Hello,

We run off-grid power for farms and radio huts in hill country. Our solar banks go flat in winter, so we want a small three-blade horizontal-axis wind turbine to charge them. We expect to take about 1,500 a year.

The banks are 48 V and sit near 54 V on charge. We need at least 1.8 kW into the bank in a 15 m/s wind. The turbine should start by itself and charge in 4 m/s. The wind here goes right round the compass, and nobody is there to untwist a cable. It must survive the IEC 61400-2 class III gust of 52.5 m/s and look after itself in a storm, even if the battery drops out. Expect rain and -20 to +40 °C. We want IP54, and no greasing on site.

Two fitters put it up, so the whole thing, mast included, must stay under 50 kg, with no packed piece over 1.2 m. Keep the rotor within 2.5 m across and, on our tower tops, the blade tips at least 400 mm above the mounting face, to clear parapets.

Our tower tops carry six M12 studs on a 180 mm circle: three pairs, 120° apart, with 30° between the studs of a pair. The turbine must also go straight onto hollow poles that we already have. Their top flange is 110 mm across, with a 40 mm hole and three M10 bolts on a 90 mm circle. We bring a three-core cable, up to 14 mm across with cores up to 10 mm², and an earth conductor with an M8 lug. The charge controller is bought separately and can be built to your requirements.

The works cost should stay under 1,100 euros. Your metalworking and moulding shop will make it. Remember that its injection presses leave voids in sections over about 8 mm, and that it has nobody for hand laminating.

Regards

# The design

**How much wind to catch**

Air at 15 m/s carries 2.07 kW/m². I need 1.8 kW plus about 0.3 kW of losses, so at 30% capture the rotor must sweep 3.4 m², or 2.1 m across. The full 2.5 m would need a blade of about 1,220 mm, too long to pack, and catch 29% more thrust. I take 2,200 mm: 3.8 m² and a 1,070 mm blade.

Three load cases follow:
- Running at 15 m/s: 524 N of dynamic pressure on the disc times 0.8 gives about 420 N of thrust.
- Parked at 52.5 m/s: 1.69 kPa on about 0.2 m² of blade, with a drag coefficient of 1.5, gives 0.5 kN.
- Swinging at 3 rad/s while running: 0.63 kg m² × 73 rad/s × 3 rad/s gives about 140 N m on the hub.

**Facing the wind**

A rotor behind the mast needs no tail, but its blades cross the mast's wake 35 times a second at 700 rpm. I put it in front, with a vane on a 1,020 mm aluminium boom. The boom slides over spigots on body and vane and packs separately.

The head turns on two 6207 bearings, 24 mm apart between centres. The gust loads the upper one with 0.5 × 97.5 / 24 = 2 kN and the swing adds 5.8 kN, against a static rating of about 15 kN.

**A slow generator without gears**

A geared generator would be smaller, but it brings oil, wear and starting drag. Direct drive at 700 rpm takes about 33 N m, so the generator is large: a stator 144 mm across and 110 mm long, with 28 magnets on the rotor and a 1 mm air gap.

Starting matters, so I choose 36 slots with 14 poles. Their cogging comes in 252 small steps a turn; 12 poles would give 36 large ones.

The losses leave through the housing. A smooth 152 mm tube has 0.07 m² of surface; 24 fins bring it to about 0.18 m². Extrusion gives these fins at little cost, so the housing is sawn from a 6063 profile and only its seats and ends are turned. The stator is shrunk in by 0.2 mm. About 0.1 mm of that goes by 85 °C, and I estimate that the rest holds 390 N m at the loosest limits.

Four long M6 bolts run between the fins and clamp front cover and housing to the body. At 7 N m each pulls 5.8 kN, so friction of 0.15 at 75 mm holds about 260 N m. The shorted winding loads the housing's joint with the body, and the stator's shrink fit, with up to 105 N m.

**Stopping in a storm**

A folding tail needs another hinge and leaves the rotor turning. A friction brake needs an actuator aloft and service. Shorting the generator's phases adds nothing to the head. I estimate 88 N m of braking at 800 rpm and up to 105 N m below that, against 62 N m from a 25 m/s wind at 800 rpm. The controller must short the phases above 3,000 W, and by 800 rpm at the latest, through a relay that closes when the battery drops out. The price is that one broken lead halves the braking, which is then too weak for a storm. So the head needs one device after all: a latching centrifugal switch that shorts the winding ahead of its leads just above 800 rpm, as the short brakes less at higher speed; it must be tested with a lead broken. Its weights on the shaft, its contacts for the short's 154 A and its reset have still to be worked out.

**Blades from one pressing**

The blade is a solid aerofoil, 10.5 mm thick inboard and 4 mm at the tip. That is too thick for our injection presses, and two bonded shells would need more tools and labour on 4,500 blades a year. I press it in one piece from sheet moulding compound (SMC) with 30% glass. The gust bends it to about 35 MPa along its middle; at radius 430 that is 26 N m on some 750 mm³. Running at 15 m/s bends that section harder: 119 N × 0.38 m = 45 N m, or 60 MPa, less what the centrifugal pull takes off. What remains, with the swing added, must be worked out before release against SMC's tensile strength of some 80 MPa and its fatigue. The twist runs from about 15° inboard to 2° at the tip, which suits running speed better than starting.

Four M8 screws hold each root. At 18 N m each pulls 11 kN, so friction of 0.15 holds 6.8 kN, against a blade pull of about 2.5 kN at 800 rpm. Steel sleeves stop the compound from creeping away under the screws.

**A hub without a weld**

The hub plate is 10 mm S355, cut by laser. In 8 mm, a blade's 140 N at two thirds of its radius would put about 170 MPa into the arm beside the bolt hole at radius 145, ignoring the blade's own stiffness. A 3 rad/s swing can add about 70 N m there, or 145 MPa. Against the yield of 355 MPa, these 315 MPa would leave a factor of only 1.1 on a part that holds a blade. In 10 mm they fall to 315 × 0.8² = 202 MPa, a factor of 1.8 against yield. The swing's share reverses with every turn, so I still have to calculate fatigue at the hole's edge.

Welding plate to boss would put a fatigue-prone seam at the most heavily bent place. Instead the plate is pressed over two flats and clamped between a 56 mm shoulder and a cupped washer. At 150 N m the M20 nut pulls 42 kN. Over that ring the joint stays shut to 42 kN × 10.6 mm = 440 N m, three times the swing's 140.

**Current from a turning head**

A hanging cable would need untwisting. A rectifier aloft would save a ring, but puts electronics where they are hot and hard to reach. So three bronze rings carry the phases, and a fourth earths the head past its bearings. Each wiper has four silver-nickel-graphite tips, 9 A apiece at 36 A. They are softer than the rings, so the wear falls on a piece that unbolts. A plug under the head parts it from the mast cable.

**One casting for two axes**

Bearings, generator and boom meet in the body. A weldment of this shape would take many formed pieces and much labour. At 1,500 a year a gravity die pays, so body, front cover and rear shield are cast in A356. The core of the body's main room draws out through its generator mouth.

Rubbing seals would add drag. The front bearing sits behind a greased labyrinth, O-rings seal both housing joints, and a slotted plug drains the housing.

**A mast for existing poles**

The poles fix the head's flange, and I use it on our mast too. An M10 nut on the 90 mm circle reaches in to radius 37. A 60.3 mm tube with its weld ends at 34; a 76 mm tube would hit the nuts. With a 5 mm wall the gust gives 782 N m / 11,100 mm³ = 70 MPa at the foot, before the gussets help. Wind on the mast itself adds about 0.17 kN × 0.7 m = 120 N m, or 11 MPa; S235 yields at 235 MPa. Mast and foot are separate, so both pack.

**Bought parts and assembly**

Bearings, circlips, keys, seals, plug, terminal box, cable and fasteners are bought.

1. Weld and coat the foot and mast, then wire the cable to the terminal box.
2. Wind the stator and shrink it into the housing. Fit the shield, then guide the magnet rotor in between centres.
3. Build bearings and rings on the yaw shaft and slide it into the body. Fit the wipers, connect the leads and bolt on the generator.
4. On site, bolt down foot and mast, join the plug, set the head on, and fit tail, blades and nose.

**Check against the brief**

- 1.8 kW in 15 m/s: to be tested. I estimate 2 kW in 14 m/s at 54 V, so 15 m/s brings 2 kW × (15/14)³ = 2.46 kW. A limit of 2,200 W would stop the rotor in this very wind, so the controller's is 3,000 W. That leaves 22% of power for gusts but only 7% of wind speed, as 16 m/s already brings 3,000 W. Tests must show how often stronger gusts stop the rotor, and whether the winding stands 36 A and peaks of 44 A.
- Start and charge in 4 m/s: to be tested with the controller. Alone, the rotor needs an estimated 5 to 6 m/s from rest; once running, it charges down to 3 m/s. The flat blade setting is the cause. So every 10 minutes at rest the controller spins the rotor up to 700 rpm × 4/14 = 200 rpm, using the generator as a motor, which makes it dearer. That puts 0.5 × 0.63 kg m² × (21 rad/s)² = 140 J into the rotor, and 4 m/s then brings about 2 kW × (4/14)³ = 47 W. A start in a storm could outrun the brake. So the controller first reads the current of the shorted, creeping rotor, and above 2 A, which I estimate for 16 m/s, it leaves the phases shorted. Tests must confirm that current.
- Endless turning: met, by rings and a free yaw joint.
- 52.5 m/s gust: to be tested. The tip may bend 200 mm of the roughly 285 mm to the mast.
- Storm and lost battery: missed when a lead is broken, until the centrifugal switch is designed; to be tested with whole leads. Overspeed and the fatigue of blades and hub arms need tests too.
- -20 to +40 °C and IP54: to be tested.
- No greasing: not shown yet. The bearings are greased for life, but how long their grease and the labyrinth's last has yet to be worked out.
- Rotor within 2.5 m: met, 2.2 m.
- Tips 400 mm up: met, 1,576 - 1,100 = 476 mm.
- Packed length 1.2 m: met, 1,070 mm.
- 50 kg: to be weighed. The pieces add up to an estimated 42 kg, 6 kg over my first budget, partly because the pressed blades are dense.
- Studs, cable and earth lug: met on tower tops, with 14 mm base holes, 16 mm² terminals behind a gland with a 15 mm bore, and an M8 stud.
- Poles: met in part, until the pole kit is drawn. The head's 110 mm flange fits, but terminal box and earth stud belong to the foot. So for a pole, a kit takes the place of mast and foot: the same box with a second gland in place of its back entry, on two steel bands, an M8 earth stud on a third band over bare metal, and a plug cable made to the length that the order states. The order must also state where the cable leaves the pole.
- 1,100 euros: not costed; the works must price it, switch and pole kit included, before it is released. The extruded housing, one-piece blades and absence of a gearbox serve it.

Two more weak spots remain. The mast sways at an estimated 7.4 Hz, or 445 rpm, so the controller must not dwell between 400 and 485 rpm. A pole sways at another speed, which must be measured and skipped instead. In 15 m/s the winding carries 36 A / 4.42 mm² = 8.1 A/mm², and 10 A/mm² at the controller's limit, which is high and relies on strong wind over the fins, so the winding's temperature in air at 40 °C needs a sum too.

The switch and the pole kit are not in the model below yet, and they hold up the release.

design.py (build123d, millimetres) builds the pieces and their assembly, and ends with product, the parts list, where each made piece names the folder of its shop programs. Its other words: bodies: what moves as one, the first standing still; joins: how the copies of a body hold; joints: a tree, each at 0 in the pose drawn; holds_by: the pair that keeps a setting, or hand, or load; order: each copy with the way it comes from, and how far; show: about six seconds of the product at work; stands: false if it is held, hung or bolted down; mounted: what a wall, door or bench holds; carries: the load of its use; yearly: how many are made in a year; spec: the ratings, loads, sizes and flows of such a product; drives: what moves each axis; tools: tool points with their payload; harnesses: wires and cables with their ends, holds and runs, cut to length; tolerances: datums, sizes and fits that matter, by piece. Part 1 of 4:

FILE: design.py
"""Three-blade upwind wind turbine, 2 kW, with a direct-drive permanent-magnet generator."""

import functools
import math
from itertools import pairwise

from build123d import *


# The mast stands on the z axis and the wind comes from +x.
# Sizes that end in _X run from the mast's axis, those that end in _H from the rotor's axis.

# Fits, on the diameter
PRESS = 0.03
SHRINK = 0.09
BEARING_FIT, REAR_BEARING_FIT = 0.016, 0.013
SLIDE, SLIP = 0.02, 0.04
GLUE = 0.1
MOULDED_FIT = 0.3
WELD_FIT, TUBE_FIT = 0.2, 0.5

# Chamfers
DEBURR, EDGE_BREAK, LEAD_IN = 0.3, 0.5, 1
SHOULDER_R, BEARING_CORNER = 0.8, 1
FINE_PITCH = 1.5
DRAFT, CAST_R, CAST_ROOT_R, CAST_EDGE_R = 1, 2, 3, 1.5

# Mast: EN 10219 tube, flanges with three M10 on PCD 90
MAST_D, MAST_L = 60.3, 1015
MAST_WELD_LEG, MAST_WELD_RISE = 4, 8
# The tubes' ends are bevelled down to a lip, so that the flanges' welds go right through the wall
MAST_WALL, MAST_BEVEL = 5, 4
MAST_BORE, MAST_LIP_D = MAST_D - 2 * MAST_WALL, MAST_D - 2 * MAST_BEVEL
FLANGE_D, FLANGE_T, FLANGE_CHAMFER = 110, 8, 1
FLANGE_PCD, FLANGE_BOLTS, FLANGE_THREAD = 90, 3, 10
FLANGE_BORE, FLANGE_RECESS, FLANGE_LEAD = 40, 2, 2
MAST_TUBE_L = MAST_L - 2 * (FLANGE_T - FLANGE_RECESS)
HEAD_BOLT_ANGLE, FOOT_BOLT_ANGLE = 243, 223

# Foot: it is bolted onto a tower or roof that keeps the rotor out of reach
FOOT_L, FOOT_FLANGE_T = 400, 10
BASE_D, BASE_T, BASE_WAIST_R, BASE_SCALLOP_R, BASE_CORNER = 220, 12, 60, 70, 8
ANCHOR_D, ANCHOR_PCD, ANCHOR_SPREAD = 14, 180, 15  # an M12 anchor stands so many degrees to each side of a gusset
GUSSETS, GUSSET_ANGLE = 3, 90
GUSSET_W, GUSSET_L, GUSSET_T, GUSSET_TOE = 58, 196, 5, 3
GUSSET_SNIPE = 8
FOOT_SPIGOT_D, FOOT_SPIGOT_L = 58, 6
FOOT_TUBE_Z = BASE_T - FOOT_SPIGOT_L
FOOT_TUBE_L = FOOT_L - FOOT_TUBE_Z - FOOT_FLANGE_T + FLANGE_RECESS
EARTH_R, EARTH_ANGLE, EARTH_THREAD, EARTH_STUD_L = 48, 150, 8, 40

# The cable leaves the foot through a flanged boss, into a terminal box that stands clear of the anchors
OUTLET_Z, OUTLET_ANGLE, OUTLET_HOLE, OUTLET_FACE_R = 80, 270, 34, 82
OUTLET_NECK_D, OUTLET_BOSS_L, OUTLET_PAD_D, OUTLET_PAD_T = OUTLET_HOLE - WELD_FIT, 58, 54, 7
OUTLET_BORE, OUTLET_THROAT, OUTLET_MOUTH_R = 27, 24, 2
OUTLET_SCREWS, OUTLET_THREAD, OUTLET_PCD, OUTLET_SCREW_ANGLE = 4, 4, 44, 45
# A bush between the boss's shoulder and the box's floor grips the cable and seals the box from the mast
CABLE_D, BUSH_L, BUSH_SQUEEZE, BUSH_TAPER_L = 11.8, 20, 0.6, 3
BUSH_BORE = CABLE_D - BUSH_SQUEEZE
GASKET_T = 1.2  # as squeezed
BOX_W, BOX_L, BOX_T, BOX_WALL, BOX_FLOOR, BOX_CORNER, BOX_Y, LID_T, INSERT_L = 80, 130, 43, 3, 4, 6, -35, 17, 10
BOX_ENTRY_D, BOX_DRAIN_D, BOX_DRAIN_Y, BOX_DRAIN_Z = 18, 8, -20, 22
BLOCK_W, BLOCK_T, BLOCK_PITCH, BLOCK_Y, BLOCK_Z, BLOCK_ENTRY_D, BLOCK_ENTRY_Z = 24, 22, 16, -50, 16, 6, 8
GLAND_THREAD, GLAND_THREAD_L, GLAND_BORE, GLAND_FLATS, GLAND_L, GLAND_NUT_T, GLAND_Z = 25, 10, 15, 29, 27, 6, 22

HEAD_RISE = 161
MAST_TOP = FOOT_L + MAST_L
AXIS_Z = MAST_TOP + HEAD_RISE

# ISO 15 bearings, greased for life, with C3 clearance for their press fits: bore, outside, width.
# Nothing rubs in the generator's: the rear one has shields (2Z), the front one gap seals (2RZ). The yaw bearings have lip seals (2RS)
FRONT_BEARING = (30, 62, 16)
REAR_BEARING = (20, 47, 14)
YAW_BEARING = (35, 72, 17)
# DIN 471 and 472 circlips: groove diameter, diameter of the free edge, thickness, groove width
COVER_CLIP = (65, 55, 2, 2.15)
YAW_CLIP = (33, 41, 1.5, 1.6)
NECK_CLIP = (75, 64, 2.5, 2.65)
# DIN 6885 keys 8 x 7
KEY_W, KEY_T, KEY_SINK, KEYWAY_RISE = 8, 7, 4, 3.3
HUB_KEY_L, CORE_KEY_L = 32, 100

# Yaw shaft
YAW_D, YAW_WELD_LEG = 42.4, 7
YAW_BORE = 26.4
PILOT_D, PILOT_L, PILOT_LEAD = FLANGE_BORE - TUBE_FIT, 35, 1.5  # it enters the mast and holds the head until the bolts are in
YAW_SEAT_H, YAW_SPACER_L, YAW_SEAT_END_H, YAW_TOP_H = -106, 7, -59, -40
YAW_SPACER_BORE, NECK_SPACER_D = YAW_BEARING[0] + 0.3, YAW_BEARING[1] - 0.3
YAW_FOOT_H, YAW_SHOULDER_H = -HEAD_RISE - PILOT_L, FLANGE_T - HEAD_RISE
YAW_UPPER_H = YAW_SEAT_H + YAW_BEARING[2] + YAW_SPACER_L
YAW_CLIP_H = YAW_UPPER_H + YAW_BEARING[2]

# A screw-locking plug pair under the pilot parts the head from the mast's cable, and passes the flanges' bores
SOCKET_THREAD, SOCKET_THREAD_L, SOCKET_COLLAR_T, SOCKET_FLATS, SOCKET_BACK_D, SOCKET_BACK_L = 32, 10, 4, 34, 21, 18
COUPLING_D, COUPLING_L, COUPLING_THREAD, COUPLING_THREAD_L = 36, 22, 28, 12
PLUG_D, PLUG_L, PLUG_NUT_FLATS, PLUG_NUT_L = 30, 75, 24, 16
PILOT_THREAD_L, PILOT_RELIEF_D, PILOT_RELIEF_W, PILOT_DRAIN_D = 11, 32.5, 4, 2
PILOT_RELIEF_H = YAW_FOOT_H + PILOT_THREAD_L
PILOT_DRAIN_H = PILOT_RELIEF_H + PILOT_RELIEF_W / 2

# Slip rings and wipers
PHASES = 3
RING_D, RING_L, RING_GAP = 34, 10, 7
RING_PITCH = RING_L + RING_GAP
RING_SPACER_D = RING_D - 1  # under the tracks, so that no spacer can lift a finger
RING_LUG_R, RING_LUG_D, RING_LUG_HOLE, RING_NECK_W, RING_ROOT_R = 6.5, 7, 3.6, 4, 2
RING_HS = [YAW_TOP_H + RING_GAP + RING_L / 2 + k * RING_PITCH for k in range(PHASES)]
# The earth ring is pressed onto the yaw shaft, and its wiper bonds the head past the bearings
EARTH_RING_BORE, EARTH_RING_FIT, EARTH_RING_H = 31, 0.05, YAW_TOP_H - RING_L
WIPER_HS = [*RING_HS, EARTH_RING_H + RING_L / 2]
WIPERS = len(WIPER_HS)
RING_ANGLES = [60 + k * 360 / PHASES for k in range(PHASES)]
SLEEVE_D, SLEEVE_BORE, SLEEVE_SINK = 28, 22, 22
SLEEVE_L = SLEEVE_SINK + PHASES * RING_PITCH + RING_GAP
SLEEVE_SLOT_W, SLEEVE_SLOT_LS = 9, [(PHASES - k) * RING_PITCH for k in range(PHASES)]
RING_BORE = SLEEVE_D + GLUE  # it alone centres the ring; the cast lug has play in its slot
SLEEVE_THREAD, SLEEVE_SCREW_L, SLEEVE_SCREW_H = 3, 3, EARTH_RING_H - 4.5
WIPER_T, WIPER_W, WIPER_BEND = 0.7, 9, 2
WIPER_PAST, WIPER_LEAD, WIPER_FLARE = 4, 6, 25
WIPER_SLIT_W, WIPER_SLIT_X = 0.8, 19  # two fingers to a leg
WIPER_SET = 5  # degrees that each leg is bent in when free, for 3.8 N a finger on the ring, and 2 N after 1 mm of wear
# Each finger has a metal-graphite tip, which runs dry and is softer than the solid bronze ring: what wears is the wiper, and that unbolts
CONTACT_L, CONTACT_W, CONTACT_T, CONTACT_BEVEL = 6, 4, 1.5, 1
WIPER_SIDE = RING_D / 2 + CONTACT_T + WIPER_T / 2
HOLDER_X, HOLDER_T, HOLDER_W, HOLDER_L, HOLDER_SPAN = 26, 4, 40, 74, 104
HOLDER_H = sum(WIPER_HS) / WIPERS
HOLDER_EAR, HOLDER_MARGIN, HOLDER_CORNER = 7, 4, 6
BARRIER_T, BARRIER_RISE, BARRIER_ROOT_R = 2.4, 16, 1  # they stand above the bolts' ends
ARCH_R, ARCH_W, ARCH_ARC, LEAD_TIE_ANGLES = 43, 8, 195, (125, 55)  # the generator's leads are tied to an arch about the rotor's axis
# Wiper and lug are clamped to the two ends of a brass bush, so that no plastic lies in the joint
TERMINAL_THREAD, TERMINAL_BUSH_D, TERMINAL_BUSH_L = 5, 10, 8
GUIDE_L, GUIDE_T, GUIDE_RISE, GUIDE_SPAN, GUIDE_PLAY = 10, 2, 3, 28, 0.2
HOLDER_YS = (-HOLDER_SPAN / 2, HOLDER_SPAN / 2)
BOND = (HOLDER_YS[0], 25)  # y and height of the body's earth screw
LEDGES = [*((y, HOLDER_H) for y in HOLDER_YS), BOND]

# Finned housing
HOUSING_X, HOUSING_L, HOUSING_D = 64, 152, 152
FINS, FIN_D, FIN_T = 24, 185, 5.5
FIN_CHAMFER_R, FIN_CHAMFER_L = 14, 8
HOUSING_BORE, SEAT_D = 141, 144
DRAIN_D, DRAIN_L, DRAIN_X, DRAIN_ANGLE = 6, 5, 88, 270  # a slotted plug lets condensed water out
DOWEL_D, DOWEL_L, DOWEL_HOLE, DOWEL_ANGLE = 3, 10, 3.3, 90 + 180 / FINS  # it lets the housing seat only with its drain down
ORING_LEAD_R, ORING_LEAD_L, FIN_ROOT_R = 0.6, 1.5, 1.5
COVER_X = HOUSING_X + HOUSING_L
TIE_BOLTS, TIE_PCD, TIE_D = 4, 165, 6
TIE_L, TIE_THREAD_L = 180, 24
SPIGOT_L, SPIGOT_BORE = 8, 135
ORING_D, ORING_CORD, ORING_ROOT, ORING_GROOVE = 140, 2, 140.8, 2.5

# Body: x, radius, height of the four lugs over that radius, and the angle at which they run out to each side
BODY_ROWS = [
    (-117, 25, 0, 12), (-100, 35, 0, 12), (-80, 45.5, 0, 12), (-60, 54.5, 0, 12), (-40, 62, 0, 12), (-20, 67.5, 0, 12), (-4, 71, 0, 12),
    (7, 72.5, 1, 13), (23, 74.5, 9, 16), (42, 76.3, 11, 20), (HOUSING_X, 77.5, 13, 24),
]
BODY_SECTION_POINTS = 96
NECK_D, NECK_H, NECK_BLEND, NECK_EDGE_R = 90, -113, 5, 1.5
NECK_SEAT_D, SPIGOT_D = YAW_BEARING[1] + SLIDE, SEAT_D - SLIP
BODY_WALL, BODY_END_WALL, BODY_FLOOR_H, NECK_OPENING, NECK_TOP_H = 6, 4, -60, 64, -47
BODY_END_R, LEDGE_W, LEDGE_L, CORE_DRAFT = 5, 12, 20, 1.5
PLATE_H, PLATE_W, PLATE_T, PLATE_ARC, PLATE_RIVET_ANGLE = -92, 29, 0.5, 122, 55
RIVET_D, RIVET_L = 2.5, 5

# Stator
# It drops into the housing at 150 C. At its loosest the fit holds 390 N m at 85 C, against the short's 105
CORE_SHRINK = 0.2
CORE_X, CORE_L, STATOR_BORE, STATOR_D = 97, 110, 102, SEAT_D + CORE_SHRINK
SLOTS, TOOTH_W, SLOT_MOUTH, SLOT_INNER_R, SLOT_OUTER_R = 36, 4, 2.5, 52, 66.5
LINER_T, LINER_CUFF, SLOT_CORNER, WEDGE_T, WEDGE_W = 0.2, 3, 0.8, 1, 5
END_TURN_L, END_TURN_BORE, END_TURN_D, END_TURN_NECK, END_TURN_R = 18, 106, 128, 7, 5
CORE_STOP_BORE, CORE_END_PLAY = 137, 0.7  # the stack may be a lamination too long
LEAD_R, LEAD_ANGLES = 58.5, (70, 90, 110)
LACINGS, LACING_W, LACING_T = SLOTS // 2, 2.5, 0.3
# The star point: the phases' 30 strands in a DIN 46341 splice of 16 mm2, under a cap inside the rear end turns
STAR_D, SPLICE_D, SPLICE_L, STAR_CAP_T, STAR_CAP_GRIP = 5.8, 8.2, 11, 0.7, 0.2
STAR_ANGLE, STAR_X, STAR_R = 185, CORE_X - 9, (END_TURN_BORE - 1) / 2 - SPLICE_L

# Magnet rotor: its magnets are of grade N42SH, which bears the shorted winding's field when hot
POLES, AIR_GAP, MAGNET_ROWS = 14, 1, 2
MAGNET_R = STATOR_BORE / 2 - AIR_GAP
MAGNET_T, MAGNET_W, MAGNET_DOVETAIL = 6, 18.4, 8
MAGNET_L = CORE_L / MAGNET_ROWS
ROTOR_CORE_D, CORE_SEAT_D = 94, 30
SPOKES, SPOKE_W, SPOKE_ROOT_R, CORE_HUB_D, CORE_RIM_BORE = 7, 5, 3, 42, 75

# Rear shield and front cover
SHIELD_X, SHIELD_T, SHIELD_RIM = HOUSING_X + SPIGOT_L, 4, 8
REAR_BEARING_X, FRONT_BEARING_X = 79, 232
WAVES, WAVE_BORE, WAVE_D, WAVE_T, WAVE_L, WAVE_BITE = 3, 40, 46.5, 0.4, 2, 0.1
GROMMET_HOLE, GROMMET_BORE = 10, 5  # it grips the lead
QUILL_HOLE = 20  # a jig's quill passes the shield and holds the magnet rotor between centres on its way in and out
COVER_D, COVER_CUP_D, COVER_FACE_D, COVER_L, COVER_EDGE_R = 154, 146, 142, 30, 6
COVER_LUG_R, COVER_LUG_W, COVER_LUG_T, COVER_LUG_FLARE, COVER_LUG_CORNER = 89.5, 19, 11, 6, 3
COVER_WALL, COVER_NOSE_X, COVER_BOSS_X, COVER_LIP_BORE = 4.5, 258, 225, 47
COVER_BOSS_D, COVER_NOSE_D, COVER_RIBS, COVER_RIB_T, COVER_RIB_X = 75, 61, 4, 4.5, 229
COVER_STOP_X, COVER_SKIRT_X = CORE_X + CORE_L + CORE_END_PLAY, CORE_X + CORE_L + END_TURN_NECK
SHIELD_FLOOR, SHIELD_L = REAR_BEARING_X - WAVE_L - SHIELD_X, REAR_BEARING_X + REAR_BEARING[2] + LEAD_IN - SHIELD_X
SHIELD_RECESS, SHIELD_RIM_W, SHIELD_BOSS_D, SHIELD_LEAN = 35, 5, 58, 0.5
# A DIN 3016 clip holds the three leads on the shield's back; its screw goes into a pad on the web
LEAD_CLIP_BORE, LEAD_CLIP_W, LEAD_CLIP_T, LEAD_CLIP_REACH = 12, 12, 1.6, 14
LEAD_CLIP_RISE = LEAD_CLIP_BORE / 2 + LEAD_CLIP_T
CLIP_PAD_R, CLIP_PAD_D, CLIP_PAD_T, CLIP_THREAD = 41, 11, 9, 5

# Shaft
COLLAR_D, REAR_SHOULDER_D = 38, 26
HUB_SEAT_D, HUB_SEAT_X, HUB_THREAD, SHAFT_END_X = 25, 262, 20, 336
SHAFT_X, REAR_SHOULDER_X, CORE_SEAT_X, COLLAR_X = REAR_BEARING_X - LEAD_IN, REAR_BEARING_X + REAR_BEARING[2], CORE_X - 2, CORE_X + CORE_L
REAR_SEAT_D, FRONT_SEAT_D = REAR_BEARING[0] + REAR_BEARING_FIT, FRONT_BEARING[0] + BEARING_FIT
CORE_KEY_X = CORE_X + CORE_L / 2
# The hub's nut clamps washer, plate, boss, seal sleeve and front bearing against the collar
SEAL_SLEEVE_X, FRONT_SEAT_END_X = FRONT_BEARING_X + FRONT_BEARING[2], HUB_SEAT_X - 4
SEAL_SLEEVE_BORE, SEAL_SLEEVE_D, SEAL_SLEEVE_L = FRONT_BEARING[0] + 0.06, 40, HUB_SEAT_X - SEAL_SLEEVE_X
# The sleeve turns in the cover's stepped bore without touching it: a labyrinth with grooves full of grease, behind a flinger
LABYRINTH_D, LABYRINTH_L, LABYRINTH_PLAY, LABYRINTH_END_PLAY = 52, 7, 0.6, 1
FLINGER_D, FLINGER_T = 62, 1.5
FLINGER_Z = COVER_NOSE_X - SEAL_SLEEVE_X + LABYRINTH_END_PLAY
GREASE_GROOVE_D, GREASE_GROOVE_W, GREASE_GROOVE_ZS = 47, 1.5, (5, 7.5)
# Reliefs, on the diameter and in width: DIN 76 behind threads, DIN 509 at shoulders
THREAD_RELIEF, THREAD_RELIEF_W, SEAT_RELIEF, SEAT_RELIEF_W = 2.3, 3, 0.6, 2
# DIN 332 centres, across the mouth
REAR_CENTRE, NOSE_CENTRE = 5.3, 10

# Hub
HUB_X, HUB_T, HUB_D = 280, 10, 165
ARM_W, ARM_R, ARM_CORNER, ARM_BLEND = 54, 200, 7, 35
HUB_BOSS_D, HUB_BOSS_L, HUB_SPIGOT_D = 46, 36, 40
# The plate is pressed onto the boss, over two flats, and the nut's 42 kN squeeze it between the boss's shoulder and a cupped washer.
# This clamp carries the rotor's bending (140 N m when it yaws at 3 rad/s) with no weld, and stays shut to 440 N m
HUB_FIT, HUB_FLATS, HUB_FLAT_PLAY, HUB_FLAT_CORNER, HUB_GUIDE_D = 0.06, 36, 0.2, 4, 39.8
HUB_CLAMP_D, HUB_CLAMP_RIM = 56, 4
HUB_WASHER_BORE, HUB_WASHER_ROOF, HUB_WASHER_PLAY = 21, 9, 0.5
HUB_WASHER_GAP = 1.5  # the cup clears the boss's end on the thinnest plate of EN 10029 class A
HUB_FACE_X, HUB_BOSS_END_X = HUB_X + HUB_T, HUB_SEAT_X + HUB_BOSS_L
HUB_NUT_X, HUB_THREAD_X = HUB_BOSS_END_X + HUB_WASHER_GAP + HUB_WASHER_ROOF, HUB_BOSS_END_X - 2
HUB_WASHER_L = HUB_NUT_X - HUB_FACE_X
HUB_KEY_X = (HUB_SEAT_X + HUB_THREAD_X - LEAD_IN) / 2
# Keyways of the shaft: seat, middle, length
KEYWAYS = [(CORE_SEAT_D, CORE_KEY_X, CORE_KEY_L), (HUB_SEAT_D, HUB_KEY_X, HUB_KEY_L)]
BLADES, BLADE_ANGLE = 3, 58
BLADE_BOLT_RS = (45, 85, 145, 190)

# Blade: x along it, y across, z upwind from the hub's face.
# It would flutter at about 1,500 rpm; parked in a gust of 52.5 m/s, its tip bends 200 of the 291 mm toward the mast
TIP_R, BLADE_L, TIP_CORNER = 1100, 1070, 6
ROOT_R = TIP_R - BLADE_L
ROOT_W, ROOT_T = 50, 22
ROOT_WALL, ROOT_SPINE, ROOT_WEB, ROOT_CORNER = 4.5, 4, 3, 1
# Each bolt clamps a boss of the root through a wide washer, on a seat that is faced to height.
# A steel sleeve, shorter by the nip, keeps the plastic from being crushed or creeping away
ROOT_BOSS_D, ROOT_SEAT_D, ROOT_NIP = 24, 25, 0.1
LIMITER_BORE, LIMITER_D, LIMITER_L, LIMITER_SEAM = 8.8, 11, 20, 0.4
ROOT_SEAT_Z = LIMITER_L + ROOT_NIP
BLADE_T, THICKEST = 10.5, (0.25, 0.33)  # a solid aerofoil with 30% glass fibre
CAMBER_SKEW = 0.8  # brings the camber's crest forward to 0.4 of the chord
# Leading edge (x, y, z), trailing edge (x, y, z), camber, thickness, the share of it that lies behind the camber line,
# where on the chord the stretch of full thickness starts and ends, and the height of the root's top as it runs out on that stretch
BLADE_ROWS = [
    (ARM_R, -ROOT_W / 2, 0, ARM_R, ROOT_W / 2, 0, 0, ROOT_WALL, 0, 0.01, 0.99, ROOT_T),
    (203, -25.1, 0.5, 203, 25.1, 0, 0.1, ROOT_WALL, 0, 0.01, 0.99, ROOT_T),
    (218, -27.5, 9, 218, 28.5, 1, 2.5, 6.5, 0.15, 0.03, 0.93, 22.5),
    (232, -34, 24, 235, 39, 2, 7, 9.5, 0.35, 0.14, 0.74, 23),
    (242, -43, 34, 246, 59, 0, 9.5, BLADE_T, 0.45, 0.21, 0.58, 22.5),
    (252, -50, 37, 250, 80, -1, 10, BLADE_T, 0.5, 0.24, 0.48, 20.5),
    (265, -51, 36, 257, 87, 0, 10, BLADE_T, 0.5, 0.25, 0.4, 18),
    (300, -46.5, 32.5, 286, 80, 4.5, 9.5, BLADE_T, 0.5, *THICKEST, 0),
    (340, -43, 29.5, 330, 70.5, 8, 9, BLADE_T, 0.5, *THICKEST, 0),
    (430, -35, 24.5, 430, 54.5, 12.5, 7.5, 10, 0.5, *THICKEST, 0),
    (560, -30, 22.5, 560, 39.5, 16, 5.4, 9, 0.5, *THICKEST, 0),
    (730, -30, 23.5, 730, 24.5, 20, 3.2, 7, 0.5, *THICKEST, 0),
    (900, -30.5, 26.5, 900, 12.5, 24.5, 2, 5.2, 0.5, *THICKEST, 0),
    (TIP_R - TIP_CORNER, -31.5, 32, TIP_R - TIP_CORNER, 4, 31, 1.2, 4, 0.5, *THICKEST, 0),
]
# A section before, on and behind that stretch: share of its length, of the thickness, and of the rise to the root's top
BLADE_SHAPE = [
    [(0, 0, 0), (0.015, 0.35, 0), (0.14, 0.68, 0), (0.45, 0.93, 0), (0.85, 1, 0.05)],
    [(0, 1, 0.2), (0.01, 1, 0.5), (0.03, 1, 0.85), (0.12, 1, 1), (0.3, 1, 1), (0.7, 1, 1), (0.88, 1, 1), (0.97, 1, 0.85), (0.99, 1, 0.5), (1, 1, 0.2)],
    [(0.08, 0.98, 0.05), (0.25, 0.86, 0), (0.5, 0.58, 0), (0.8, 0.27, 0), (0.99, 0.12, 0), (1, 0, 0)],
]
# The two flutes in the neck's back: x, then for the leading and the trailing one its outer side, its floor's height there and at the spine
FLUTE_ROWS = [
    (BLADE_BOLT_RS[-1] + ROOT_WEB / 2, (-18.5, 16, 16), (18.5, 16, 16)), (205, (-18.5, 16, 16), (18.5, 16, 16)),
    (222, (-18, 15, 15), (18, 13.5, 14.5)), (236, (-16.5, 14.5, 13.5), (16.5, 9, 12)),
    (248, (-13, 13, 11), (13, 5, 9)), (260, (-8, 8.5, 7), (8, 3, 5.5)),
]
FLUTE_OUTER_ROUND, FLUTE_INNER_R = 0.55, 1.5  # the outer corner's radius as a share of the flute's width

# Nose cone: radius, height over the hub's face
NOSE_ROWS = [(83, 0), (77, 24), (67, 44), (51, 64), (29, 83.5), (14, 92), (0, 95)]
NOSE_WALL, NOSE_SEAT, NOSE_FLOOR, NOSE_HOLE = 2.5, 82.5, 2.5, 9.2
NOSE_PAD = (9, 13, 1.6)  # a rubber washer, as squeezed, keeps the cone from rattling
NOSE_SINK_D, NOSE_BOSS_D, NOSE_LEAN, NOSE_CORNER, NOTCH_R = 17, 19.5, 0.3, 0.7, 6
POST_D, POST_FLATS, POST_FLATS_Z = 14, 12, 10
POST_THREAD, POST_THREAD_L, POST_RELIEF_D, POST_RELIEF_W = 8, 12, 6, 2.5
NOSE_THREAD, NOSE_THREAD_L, NOSE_RELIEF_D, NOSE_RELIEF_W = 6, 10.5, 4.6, 2
POST_L = HUB_FACE_X + NOSE_SEAT - NOSE_FLOOR - SHAFT_END_X
POST_TOP = POST_L + NOSE_FLOOR + NOSE_PAD[2]

# Tail
BOOM_D, BOOM_L, BOOM_BOLT_IN = 50, 1020, 18
BOOM_WALL, BOOM_SPIGOT_D, BOOM_SPIGOT_L, TAIL_BORE, TAIL_MOUTH = 2, 45.7, 60, 38, 40.6
BOOM_X = BODY_ROWS[0][0]
TAIL_X = BOOM_X - BOOM_SPIGOT_L
VANE_X = BOOM_X - BOOM_L
BOOM_BOLT_XS = (BOOM_X - BOOM_BOLT_IN, VANE_X + BOOM_BOLT_IN)
# Each bolt draws the tube onto a sleeve that stands across the hollow spigot
BOOM_SLEEVE_BORE, BOOM_SLEEVE_D = 9, 14
SADDLE_R, SADDLE_T, SADDLE_W, SADDLE_ARC = 35, 1, 20, 90
VANE_T, VANE_EDGE_R, SPINE_L, SPINE_STRAIGHT, SPINE_END_D = 4.2, 1.5, 318, 15, 26
# The spine is hollow right through, so that the mould holds its core at both ends, and a domed plug shuts it
SPINE_END_BORE, SPINE_PLUG_DOME, SPINE_PLUG_L, SPINE_PLUG_WALL, SPINE_PLUG_GRIP = 19, 3, 12, 2, 0.6
SPINE_BORE_ROWS = [(BOOM_SPIGOT_L, 21), (-65, 18.8), (-SPINE_L, SPINE_END_BORE / 2)]  # x, radius
# Corners of the vane and its two windows from the boom's end: x, z, radius
VANE_OUTLINE = [
    (-8, 0, 0), (-8, 20, 0), (-68, 40, 130), (-219, 273, 90), (-332, 336, 420), (-502, 362, 17), (-317, 28, 40),
    (-317, -113, 32), (-230, -115, 80), (-134, -55, 300), (-30, -20, 0),
]
UPPER_WINDOW = [(-328, 265, 8), (-313, 274, 9), (-152, 53, 18), (-260, 53, 5), (-270, 68, 5), (-219, 85, 17)]
LOWER_WINDOW = [(-292, -42, 4), (-179, -41, 3), (-179, -48, 3), (-239, -69, 20), (-292, -69, 4)]

# Fasteners, by thread
HEX_HEAD = {5: (8, 3.5), 8: (13, 5.3), 10: (16, 6.4)}  # across flats, height
CAP_HEAD = {4: (7, 3), 5: (8.5, 4), 6: (10, 5), 8: (13, 6)}  # across, key
BUTTON_HEAD = {10: (17.5, 5.5, 6)}  # across, height, key
NUT = {5: (8, 4.7, 6.2), 6: (10, 5.2, 7), 8: (13, 6.8, 9.2), 10: (16, 8.4, 11.4), 20: (30, 18, 24)}  # across flats, height, height with insert
THIN_NUT = {8: (13, 5.5, 8)}
WASHER = {5: (5.3, 10, 1), 6: (6.4, 12, 1.6), 8: (8.4, 16, 1.6)}  # bore, outside, thickness
WIDE_WASHER = {8: (8.4, 24, 2)}
CONICAL_WASHER = {5: (5.3, 11, 1.2)}  # pressed flat
SPRING_WASHER_T = 0.5
FLAT_INWARD = 30  # turns a hexagon so that a flat faces the axis
CLEARANCE = {4: 4.5, 5: 5.5, 6: 6.6, 8: 8.5, 10: 11}
# Blind tapped holes: thread, tap drill, depth of the thread, depth of the drill
TIE_HOLE = (TIE_D, 5, 17.5, 21)
HOLDER_HOLE = (5, 4.2, 13, 16)
POST_HOLE = (POST_THREAD, 6.8, 15, 19)
HOLDER_FACE_X, WASHER_PAIR_T = HOLDER_X + HOLDER_T, WASHER[5][2] + SPRING_WASHER_T
TERMINAL_X = HOLDER_X + TERMINAL_BUSH_L
TERMINAL_T, TERMINAL_HOLE = 1, 5.2
LUG_X, BOND_LUG_X = TERMINAL_X + TERMINAL_T, HOLDER_X + TERMINAL_T
# Rolled strips: inner radius, thickness, width, arc, hole, the holes' angles
PLATE_STRIP = ((NECK_D + GLUE) / 2, PLATE_T, PLATE_W, PLATE_ARC, RIVET_D + 0.3, (-PLATE_RIVET_ANGLE, PLATE_RIVET_ANGLE))
SADDLE_STRIP = (SADDLE_R, SADDLE_T, SADDLE_W, SADDLE_ARC, CLEARANCE[8], (0,))

STANDING = (Align.CENTER, Align.CENTER, Align.MIN)
HANGING = (Align.CENTER, Align.CENTER, Align.MAX)


# Sketch helpers


def outline(corners, plane=Plane.XY):
    """A polygon through corners (u, v) or (u, v, radius)."""
    with BuildSketch(plane) as sketch:
        points = [corner[:2] for corner in corners]
        clockwise = sum((b[0] - a[0]) * (b[1] + a[1]) for a, b in pairwise(points + points[:1])) > 0
        Polygon(*(points[::-1] if clockwise else points), align=None)
        for u, v, *radius in corners:
            if any(radius):
                fillet(sketch.vertices().sort_by_distance((u, v, 0))[0], radius[0])
    return sketch.sketch


def half_section(corners):
    """Half the section of a piece that is round about z: (radius, z) or (radius, z, corner radius)."""
    return outline(corners, Plane.XZ)


def ring_section(bore, outside, start, length):
    return half_section([(bore / 2, start), (outside / 2, start), (outside / 2, start + length), (bore / 2, start + length)])


def hexagon(across_flats, plane=Plane.XY):
    with BuildSketch(plane) as sketch:
        RegularPolygon(across_flats / 2, 6, major_radius=False)
    return sketch.sketch


def mirrored(corners):
    """The corners, and back along their mirror image in the u axis."""
    return corners + [(u, -v, *radius) for u, v, *radius in reversed(corners)]


def polar(radius, angle):
    return radius * math.cos(math.radians(angle)), radius * math.sin(math.radians(angle))


def around(count, first=0):
    return [first + k * 360 / count for k in range(count)]


def faired(rows, steps, between):
    """The rows and others between them, on curves that pass through them without overshoot."""
    rates = [[(v - u) / step for u, v in zip(a, b)] for (a, b), step in zip(pairwise(rows), steps)]
    slopes = [rates[0], *([2 * p * q / (p + q) if p * q > 0 else 0 for p, q in zip(a, b)] for a, b in pairwise(rates)), rates[-1]]
    out = []
    for k, step in enumerate(steps):
        for t in (i / (between + 1) for i in range(between + 1)):
            out.append([
                (1 + 2 * t) * (1 - t) ** 2 * a + t * (1 - t) ** 2 * step * p + t * t * (3 - 2 * t) * b + t * t * (t - 1) * step * q
                for a, b, p, q in zip(rows[k], rows[k + 1], slopes[k], slopes[k + 1])
            ])
    return [*out, rows[-1]]


def tube(bore, outside, length, edge=0):
    with BuildPart() as piece:
        revolve(ring_section(bore, outside, 0, length))
        if edge:
            chamfer(piece.edges().filter_by(GeomType.CIRCLE), edge)
    return piece.part


def tapped_hole(thread, tap_drill, thread_depth, drill_depth):
    """The room of a blind tapped hole, from z = 0 downward."""
    with BuildPart() as hole:
        revolve(half_section([
            (0, 0), (thread / 2, 0), (thread / 2, -thread_depth), (tap_drill / 2, -thread_depth),
            (tap_drill / 2, -drill_depth), (0, -drill_depth - 0.3 * tap_drill),
        ]))
    return hole.part


# Foot and mast


def make_base_plate():
    with BuildPart() as plate:
        with BuildSketch() as plan:
            Circle(BASE_D / 2)
            with PolarLocations(BASE_WAIST_R + BASE_SCALLOP_R, GUSSETS, GUSSET_ANGLE + 180 / GUSSETS):
                Circle(BASE_SCALLOP_R, mode=Mode.SUBTRACT)
            fillet(plan.vertices(), BASE_CORNER)
        extrude(amount=BASE_T)
        Hole((FOOT_SPIGOT_D + TUBE_FIT) / 2)
        for side in (-1, 1):
            with PolarLocations(ANCHOR_PCD / 2, GUSSETS, GUSSET_ANGLE + side * ANCHOR_SPREAD):
                Hole(ANCHOR_D / 2)
        with Locations(polar(EARTH_R, EARTH_ANGLE)):
            Hole(EARTH_THREAD / 2)
    return plate.part


def bevelled_end(end, inward):
    """The corners of a tube's end at a flange, from the outside to the bore."""
    root = end + inward * FLANGE_RECESS
    return [(MAST_D / 2, root + inward * MAST_BEVEL), (MAST_LIP_D / 2, root), (MAST_LIP_D / 2, end), (MAST_BORE / 2, end)]


def make_foot_tube():
    spigot = [(MAST_BORE / 2, 0), (FOOT_SPIGOT_D / 2, 0), (FOOT_SPIGOT_D / 2, FOOT_SPIGOT_L), (MAST_D / 2, FOOT_SPIGOT_L)]
    with BuildPart() as foot:
        revolve(half_section([*spigot, *bevelled_end(FOOT_TUBE_L, -1)]))
        with BuildSketch(Plane.XZ), Locations((0, OUTLET_Z - FOOT_TUBE_Z)):
            Circle(OUTLET_HOLE / 2)
        extrude(amount=MAST_D, mode=Mode.SUBTRACT)
    return foot.part


def make_gusset():
    with BuildPart() as gusset:
        # The snipe clears the tube's weld
        corners = [(GUSSET_SNIPE, 0), (GUSSET_W, 0), (GUSSET_TOE, GUSSET_L), (0, GUSSET_L), (0, GUSSET_SNIPE)]
        extrude(outline(corners, Plane.XZ), GUSSET_T / 2, both=True)
    return gusset.part


def flange(thickness, hole, edge=0):
    """z = 0 is its mating face; a recess in its back centres the tube's lip."""
    with BuildPart() as disc:
        Cylinder(FLANGE_D / 2, thickness, align=STANDING)
        with Locations((0, 0, thickness)):
            CounterBoreHole(FLANGE_BORE / 2, (MAST_LIP_D + WELD_FIT) / 2, FLANGE_RECESS)
        # Lead-in for the cable and its plug
        chamfer(disc.edges().filter_by(GeomType.CIRCLE).group_by(SortBy.RADIUS)[0].sort_by(Axis.Z)[-1], FLANGE_LEAD)
        if edge:
            chamfer(disc.faces().sort_by(Axis.Z)[0].edges(), edge)
        with PolarLocations(FLANGE_PCD / 2, FLANGE_BOLTS):
            Hole(hole / 2)
    return disc.part


def make_foot_flange():
    return flange(FOOT_FLANGE_T, FLANGE_THREAD)  # tapped


def make_mast_flange():
    return flange(FLANGE_T, CLEARANCE[FLANGE_THREAD], FLANGE_CHAMFER)


def make_mast_tube():
    with BuildPart() as mast:
        revolve(half_section([*reversed(bevelled_end(0, 1)), *bevelled_end(MAST_TUBE_L, -1)]))
    return mast.part


def make_flange_weld():
    """It fills the tube's bevel and runs out up the tube, where its toe is dressed; z = 0 is the flange's back."""
    with BuildPart() as bead:
        revolve(half_section([(MAST_LIP_D / 2, 0), (MAST_D / 2 + MAST_WELD_LEG, 0), (MAST_D / 2, MAST_WELD_RISE), (MAST_D / 2, MAST_BEVEL)]))
    return bead.part


def outlet_screw_places():
    return PolarLocations(OUTLET_PCD / 2, OUTLET_SCREWS, OUTLET_SCREW_ANGLE)


def make_outlet_boss():
    """z = 0 is the face that the gasket lies on. Behind the bush's shoulder the bore widens, and drains into the foot."""
    bore, throat, neck, pad = OUTLET_BORE / 2, OUTLET_THROAT / 2, OUTLET_NECK_D / 2, OUTLET_PAD_D / 2
    with BuildPart() as boss:
        revolve(half_section([
            (bore + EDGE_BREAK, 0), (pad - EDGE_BREAK, 0), (pad, -EDGE_BREAK), (pad, EDGE_BREAK - OUTLET_PAD_T), (pad - EDGE_BREAK, -OUTLET_PAD_T),
            (neck, -OUTLET_PAD_T, SHOULDER_R), (neck, EDGE_BREAK - OUTLET_BOSS_L), (neck - EDGE_BREAK, -OUTLET_BOSS_L),
            (bore, -OUTLET_BOSS_L, OUTLET_MOUTH_R), (throat, -BUSH_L - LEAD_IN), (throat, -BUSH_L), (bore, -BUSH_L), (bore, -EDGE_BREAK),
        ]))
        with outlet_screw_places():
            Hole(OUTLET_THREAD / 2)
    return boss.part


def make_lead_bush():
    radius = (OUTLET_BORE + BUSH_SQUEEZE) / 2
    with BuildPart() as bush:
        revolve(half_section([(0, 0), (radius, 0), (radius, BUSH_L - BUSH_TAPER_L), (radius - LEAD_IN, BUSH_L), (0, BUSH_L)]))
        Hole(BUSH_BORE / 2)
    return bush.part


def make_outlet_gasket():
    with BuildPart() as gasket:
        revolve(ring_section(OUTLET_BORE, OUTLET_PAD_D, 0, GASKET_T))
        with outlet_screw_places():
            Hole(CLEARANCE[OUTLET_THREAD] / 2)
    return gasket.part


def lid_screw_places():
    return Locations(*[Pos(0, BOX_Y) * place for place in GridLocations(BOX_W - 2 * BOX_CORNER, BOX_L - 2 * BOX_CORNER, 2, 2)])


def block_screw_places():
    return Locations((-BLOCK_PITCH / 2, BLOCK_Y), (BLOCK_PITCH / 2, BLOCK_Y))


def box_drain_place():
    """On the outside of the box's lowest wall, pointing in."""
    return Pos(BOX_W / 2, BOX_DRAIN_Y, BOX_DRAIN_Z) * Rot(0, -90, 0)


def box_shell(depth, room_from, room_to):
    """A half of the terminal box, with a post in each corner; its x points down."""
    with BuildPart() as shell:
        with BuildSketch(), Locations((0, BOX_Y)):
            RectangleRounded(BOX_W, BOX_L, BOX_CORNER)
        extrude(amount=depth)
        with BuildSketch(Plane.XY.offset(room_from)), Locations((0, BOX_Y)):
            Rectangle(BOX_W - 2 * BOX_WALL, BOX_L - 2 * BOX_WALL)
            with GridLocations(BOX_W, BOX_L, 2, 2):
                RectangleRounded(4 * BOX_CORNER, 4 * BOX_CORNER, BOX_CORNER, mode=Mode.SUBTRACT)
        extrude(amount=room_to - room_from, mode=Mode.SUBTRACT)
    return shell.part


def make_terminal_box():
    with BuildPart() as box:
        add(box_shell(BOX_T, BOX_FLOOR, BOX_T))
        with Locations((0, BLOCK_Y)):
            Box(PHASES * BLOCK_PITCH, BLOCK_W / 2, BLOCK_Z, align=STANDING)
        Hole(BOX_ENTRY_D / 2)
        with Locations(box_drain_place()):
            Cylinder(BOX_DRAIN_D / 2, BOX_WALL, align=STANDING, mode=Mode.SUBTRACT)
        with outlet_screw_places():
            Hole(CLEARANCE[OUTLET_THREAD] / 2)
        for face, places in ((BOX_T, lid_screw_places()), (BLOCK_Z, block_screw_places())):
            with Locations(*[Pos(0, 0, face) * place for place in places]):
                Hole(OUTLET_THREAD / 2, INSERT_L)
        with BuildSketch(Plane.XZ.offset(BOX_L / 2 - BOX_Y)), Locations((0, GLAND_Z)):
            Circle((GLAND_THREAD + MOULDED_FIT) / 2)
        extrude(amount=-BOX_WALL, mode=Mode.SUBTRACT)
    return box.part


def make_box_lid():
    """Its foamed-in gasket is left out"""
    with BuildPart() as lid:
        add(box_shell(LID_T, 0, LID_T - BOX_WALL))
        with lid_screw_places():
            Hole(CLEARANCE[OUTLET_THREAD] / 2)
    return lid.part


def make_terminal_block():
    with BuildPart() as block:
        with Locations((0, BLOCK_Y)):
            Box(PHASES * BLOCK_PITCH, BLOCK_W, BLOCK_T, align=STANDING)
        with block_screw_places():
            Hole(CLEARANCE[OUTLET_THREAD] / 2)
        # Each pole has an entry and a sunk clamping screw at both ends
        with Locations((0, BLOCK_Y, BLOCK_ENTRY_Z)), GridLocations(BLOCK_PITCH, BLOCK_W, PHASES, 2):
            Cylinder(BLOCK_ENTRY_D / 2, BLOCK_W / 2, rotation=(90, 0, 0), mode=Mode.SUBTRACT)
        with Locations((0, BLOCK_Y, BLOCK_T)), GridLocations(BLOCK_PITCH, BLOCK_W / 2, PHASES, 2):
            Hole(BLOCK_ENTRY_D / 2, BLOCK_ENTRY_D)
    return block.part

def make_cable_gland():
    flat, cap = GLAND_FLATS / 2, GLAND_L - 2 * GLAND_NUT_T
    with BuildPart() as gland:
        add(hex_blank(GLAND_FLATS, GLAND_NUT_T))
        revolve(half_section([(0, 0), (flat - LEAD_IN, 0), (flat - LEAD_IN, GLAND_L, GLAND_NUT_T - LEAD_IN), (0, GLAND_L)]))
        extrude(hexagon(GLAND_FLATS, Plane.XY.offset(cap)), GLAND_NUT_T)
        revolve(shank_section(GLAND_THREAD, GLAND_THREAD_L))
        Hole(GLAND_BORE / 2)
    return gland.part


def make_gland_nut():
    with BuildPart() as locknut:
        add(hex_blank(GLAND_FLATS, GLAND_NUT_T))
        Hole(GLAND_THREAD / 2)
    return locknut.part


# Yaw shaft and slip rings


def make_yaw_flange():
    with BuildPart() as disc:
        Cylinder(FLANGE_D / 2, FLANGE_T, align=STANDING)
        Hole(FLANGE_BORE / 2)
        chamfer(disc.faces().sort_by(Axis.Z)[0].outer_wire().edges(), FLANGE_CHAMFER)
        chamfer(disc.faces().sort_by(Axis.Z)[-1].outer_wire().edges(), EDGE_BREAK)
        with PolarLocations(FLANGE_PCD / 2, FLANGE_BOLTS):
            Hole(CLEARANCE[FLANGE_THREAD] / 2)
    return disc.part


def make_yaw_weld():
    """The bead of the fillet weld all round the shaft, on top of its flange."""
    with BuildPart() as bead:
        revolve(half_section([(YAW_D / 2, 0), (YAW_D / 2 + YAW_WELD_LEG, 0), (YAW_D / 2, YAW_WELD_LEG)]))
    return bead.part


def make_yaw_shaft():
    """Its origin lies on the rotor's axis."""
    pilot, spigot, seat = PILOT_D / 2, (FLANGE_BORE - WELD_FIT) / 2, (YAW_BEARING[0] + BEARING_FIT) / 2
    neck, ring, socket, sink = RING_SPACER_D / 2, (EARTH_RING_BORE + EARTH_RING_FIT) / 2, (SLEEVE_D + GLUE) / 2, YAW_TOP_H - SLEEVE_SINK
    with BuildPart() as shaft:
        revolve(half_section([
            # Pilot, and the spigot in the flange
            (YAW_BORE / 2, YAW_FOOT_H), (pilot - PILOT_LEAD, YAW_FOOT_H), (pilot, YAW_FOOT_H + 2 * PILOT_LEAD), (pilot, -HEAD_RISE),
            (spigot, LEAD_IN - HEAD_RISE), (spigot, YAW_SHOULDER_H), (YAW_D / 2, YAW_SHOULDER_H),
            # Seats of the two 6207 bearings and the earth ring
            (YAW_D / 2, YAW_SEAT_H), (seat, YAW_SEAT_H, SHOULDER_R), (seat, YAW_SEAT_END_H - LEAD_IN), (neck, YAW_SEAT_END_H + LEAD_IN),
            (neck, EARTH_RING_H), (ring, EARTH_RING_H), (ring, YAW_TOP_H - LEAD_IN), (ring - DEBURR, YAW_TOP_H),
            # Socket of the sleeve
            (socket + DEBURR, YAW_TOP_H), (socket, YAW_TOP_H - DEBURR), (socket, sink), (YAW_BORE / 2, sink),
        ]))
        # EN 60423 thread of the head's socket, with a relief that a small hole drains
        revolve(ring_section(YAW_BORE, SOCKET_THREAD, YAW_FOOT_H, PILOT_THREAD_L), mode=Mode.SUBTRACT)
        revolve(ring_section(YAW_BORE, PILOT_RELIEF_D, PILOT_RELIEF_H, PILOT_RELIEF_W), mode=Mode.SUBTRACT)
        revolve(ring_section(YAW_CLIP[0], YAW_D, YAW_CLIP_H, YAW_CLIP[3]), mode=Mode.SUBTRACT)
        with BuildSketch(Plane.YZ):
            for d, height in ((SLEEVE_THREAD, SLEEVE_SCREW_H), (PILOT_DRAIN_D, PILOT_DRAIN_H)):
                with Locations((0, height)):
                    Circle(d / 2)
        extrude(amount=YAW_D, mode=Mode.SUBTRACT)
    return shaft.part


def make_yaw_spacer():
    return tube(YAW_SPACER_BORE, YAW_D, YAW_SPACER_L, DEBURR)


def make_neck_spacer():
    return tube(NECK_OPENING, NECK_SPACER_D, YAW_SPACER_L, DEBURR)


def make_ring_sleeve():
    with BuildPart() as sleeve:
        revolve(ring_section(SLEEVE_BORE, SLEEVE_D, 0, SLEEVE_L))
        # Each ring's lug runs down a slot of its own
        for depth, angle in zip(SLEEVE_SLOT_LS, RING_ANGLES):
            with BuildSketch(Plane.YZ.rotated((0, 0, angle))), Locations((0, SLEEVE_L)):
                SlotCenterToCenter(2 * depth, SLEEVE_SLOT_W, rotation=90)
            extrude(amount=SLEEVE_D, mode=Mode.SUBTRACT)
    return sleeve.part


def slip_ring_section(bore, outside):
    """A ring with a lug inside it, on a neck."""
    with BuildSketch() as section:
        Circle(outside / 2)
        Circle(bore / 2, mode=Mode.SUBTRACT)
        with Locations((RING_LUG_R, 0)):
            Rectangle(bore / 2 + 1 - RING_LUG_R, RING_NECK_W, align=(Align.MIN, Align.CENTER))
            Circle(RING_LUG_D / 2)
        fillet([v for v in section.vertices() if abs(math.hypot(v.X, v.Y) - bore / 2) < 0.01], RING_ROOT_R)
    return section.sketch


def make_slip_ring():
    with BuildPart() as ring:
        extrude(slip_ring_section(RING_BORE, RING_D), RING_L)
        with Locations((RING_LUG_R, 0)):
            Hole(RING_LUG_HOLE / 2)
    return ring.part


def make_earth_ring():
    return tube(EARTH_RING_BORE, RING_D, RING_L, DEBURR)


def make_ring_spacer():
    bore, rim, lean = (SLEEVE_D + GLUE) / 2, RING_SPACER_D / 2, RING_GAP * math.tan(math.radians(DRAFT))
    with BuildPart() as spacer:
        revolve(half_section([(bore + lean, 0), (rim, 0), (rim - lean, RING_GAP), (bore, RING_GAP)]))
    return spacer.part


def make_head_socket():
    """z = 0 bears on the pilot's end. The shell is screwed in first; the wired insert then snaps in from the front, so the leads aren't wound up."""
    with BuildPart() as socket:
        with BuildSketch():
            Circle(COUPLING_D / 2)
            Rectangle(SOCKET_FLATS, COUPLING_D, mode=Mode.INTERSECT)
        extrude(amount=SOCKET_COLLAR_T)
        revolve(shank_section(SOCKET_THREAD, SOCKET_THREAD_L))
        Cylinder(SOCKET_BACK_D / 2, SOCKET_BACK_L, align=HANGING)
        Cylinder(COUPLING_THREAD / 2, SOCKET_COLLAR_T + COUPLING_THREAD_L, align=STANDING)
    return socket.part


def make_mast_plug():
    """Its coupling nut and its cable gland are drawn in one with it"""
    bore, ring, shell, tail = COUPLING_THREAD / 2, COUPLING_D / 2, PLUG_D / 2, PLUG_L - PLUG_NUT_L
    with BuildPart() as plug:
        revolve(half_section([
            (0, COUPLING_THREAD_L + LEAD_IN), (bore, COUPLING_THREAD_L + LEAD_IN), (bore, 0), (ring, 0, LEAD_IN), (ring, COUPLING_L - ring + shell),
            (shell, COUPLING_L), (shell, tail, LEAD_IN), (0, tail),
        ]))
        extrude(hexagon(PLUG_NUT_FLATS, Plane.XY.offset(tail)), PLUG_NUT_L)
    return plug.part


def make_terminal_bush():
    """It is tapped right through, and knurled where the holder is moulded round it."""
    with BuildPart() as bush:
        Cylinder(TERMINAL_BUSH_D / 2, TERMINAL_BUSH_L, align=STANDING)
        chamfer(bush.edges().sort_by(Axis.Z)[-1], DEBURR)
        Hole(TERMINAL_THREAD / 2)
    return bush.part


def make_wiper():
    """A fork of strip whose two slit legs press their tips on the ring; its origin is the ring's middle."""
    side, back = WIPER_SIDE, HOLDER_X - WIPER_T / 2
    along, out = polar(WIPER_LEAD, WIPER_FLARE)
    with BuildPart() as wiper:
        with BuildSketch():
            with BuildLine():
                FilletPolyline(*mirrored([(-WIPER_PAST - along, side + out), (-WIPER_PAST, side), (back, side)]), radius=WIPER_BEND + WIPER_T / 2)
            trace(line_width=WIPER_T)
        extrude(amount=WIPER_W / 2, both=True)
        with BuildSketch(Plane.YZ):
            Circle(TERMINAL_HOLE / 2)
        extrude(amount=HOLDER_X, mode=Mode.SUBTRACT)
        with BuildSketch(Plane.XZ):
            SlotOverall(2 * WIPER_SLIT_X, WIPER_SLIT_W)
        extrude(amount=RING_D, both=True, mode=Mode.SUBTRACT)
    return wiper.part


def make_wiper_tip():
    """z = 0 is the face that is welded to the finger."""
    with BuildPart() as tip:
        Box(CONTACT_L, CONTACT_W, CONTACT_T, align=STANDING)
        chamfer(tip.edges().filter_by(Axis.Y).group_by(Axis.Z)[-1], CONTACT_BEVEL)
    return tip.part


def make_wiper_holder():
    ear, side = HOLDER_SPAN / 2 + HOLDER_EAR, HOLDER_W / 2 + HOLDER_MARGIN
    corners = [(ear, HOLDER_EAR), (side, HOLDER_L / 2), (-side, HOLDER_L / 2), (-ear, HOLDER_EAR)]
    inner, outer, lean = ARCH_R - ARCH_W / 2, ARCH_R + ARCH_W / 2, HOLDER_T * math.tan(math.radians(DRAFT))
    arch = [(inner, 0), (outer, 0), (outer - lean, HOLDER_T, BARRIER_ROOT_R), (inner + lean, HOLDER_T, BARRIER_ROOT_R)]
    with BuildPart() as holder:
        extrude(outline(mirrored([(*corner, HOLDER_CORNER) for corner in corners])), HOLDER_T, taper=DRAFT)
        revolve(Pos(0, -HOLDER_H) * Rot(0, 0, 90 - ARCH_ARC / 2) * half_section(arch), Axis((0, -HOLDER_H, 0), (0, 0, 1)), ARCH_ARC)
        # Barriers between the terminals
        with BuildSketch(Plane.XY.offset(HOLDER_T)), GridLocations(0, RING_PITCH, 1, WIPERS + 1):
            Rectangle(HOLDER_W, BARRIER_T)
        extrude(amount=BARRIER_RISE, taper=DRAFT)
        fillet(holder.edges(Select.LAST).group_by(Axis.Z)[0].sort_by(Axis.X).sort_by(Axis.Y), BARRIER_ROOT_R)
        # Ribs that keep each wiper square, with room for a socket between them
        with BuildSketch(Plane.XY.rotated((180, 0, 0))), GridLocations(0, RING_PITCH, 1, WIPERS):
            with GridLocations(GUIDE_SPAN, WIPER_W + GUIDE_PLAY + GUIDE_T, 2, 2):
                Rectangle(GUIDE_L, GUIDE_T)
        extrude(amount=GUIDE_RISE, taper=DRAFT)
        roots = holder.edges(Select.LAST).group_by(Axis.Z)[-1].sort_by(Axis.X).sort_by(Axis.Y)
        fillet([edge for edge in roots if min(abs(HOLDER_H + edge.center().Y - h) for h in WIPER_HS) > WIPER_W / 2 + GUIDE_PLAY], BARRIER_ROOT_R)
        with GridLocations(0, RING_PITCH, 1, WIPERS):
            Hole(TERMINAL_BUSH_D / 2)
        with GridLocations(HOLDER_SPAN, 0, 2, 1):
            Hole(CLEARANCE[5] / 2)
    return holder.part


# Body


def body_section(x, radius, lug, spread):
    """A circle with four lugs that rise out of it in waves."""
    points = []
    for angle in around(BODY_SECTION_POINTS, 45):
        off = abs((angle + 45) % 90 - 45)
        rise = lug * math.cos(math.pi / 2 * min(off / spread, 1)) ** 2
        points.append(Vector(x, *polar(radius + rise, angle)))
    return Face(Wire([Edge.make_spline(points, periodic=True, parameters=list(range(len(points) + 1)))]))
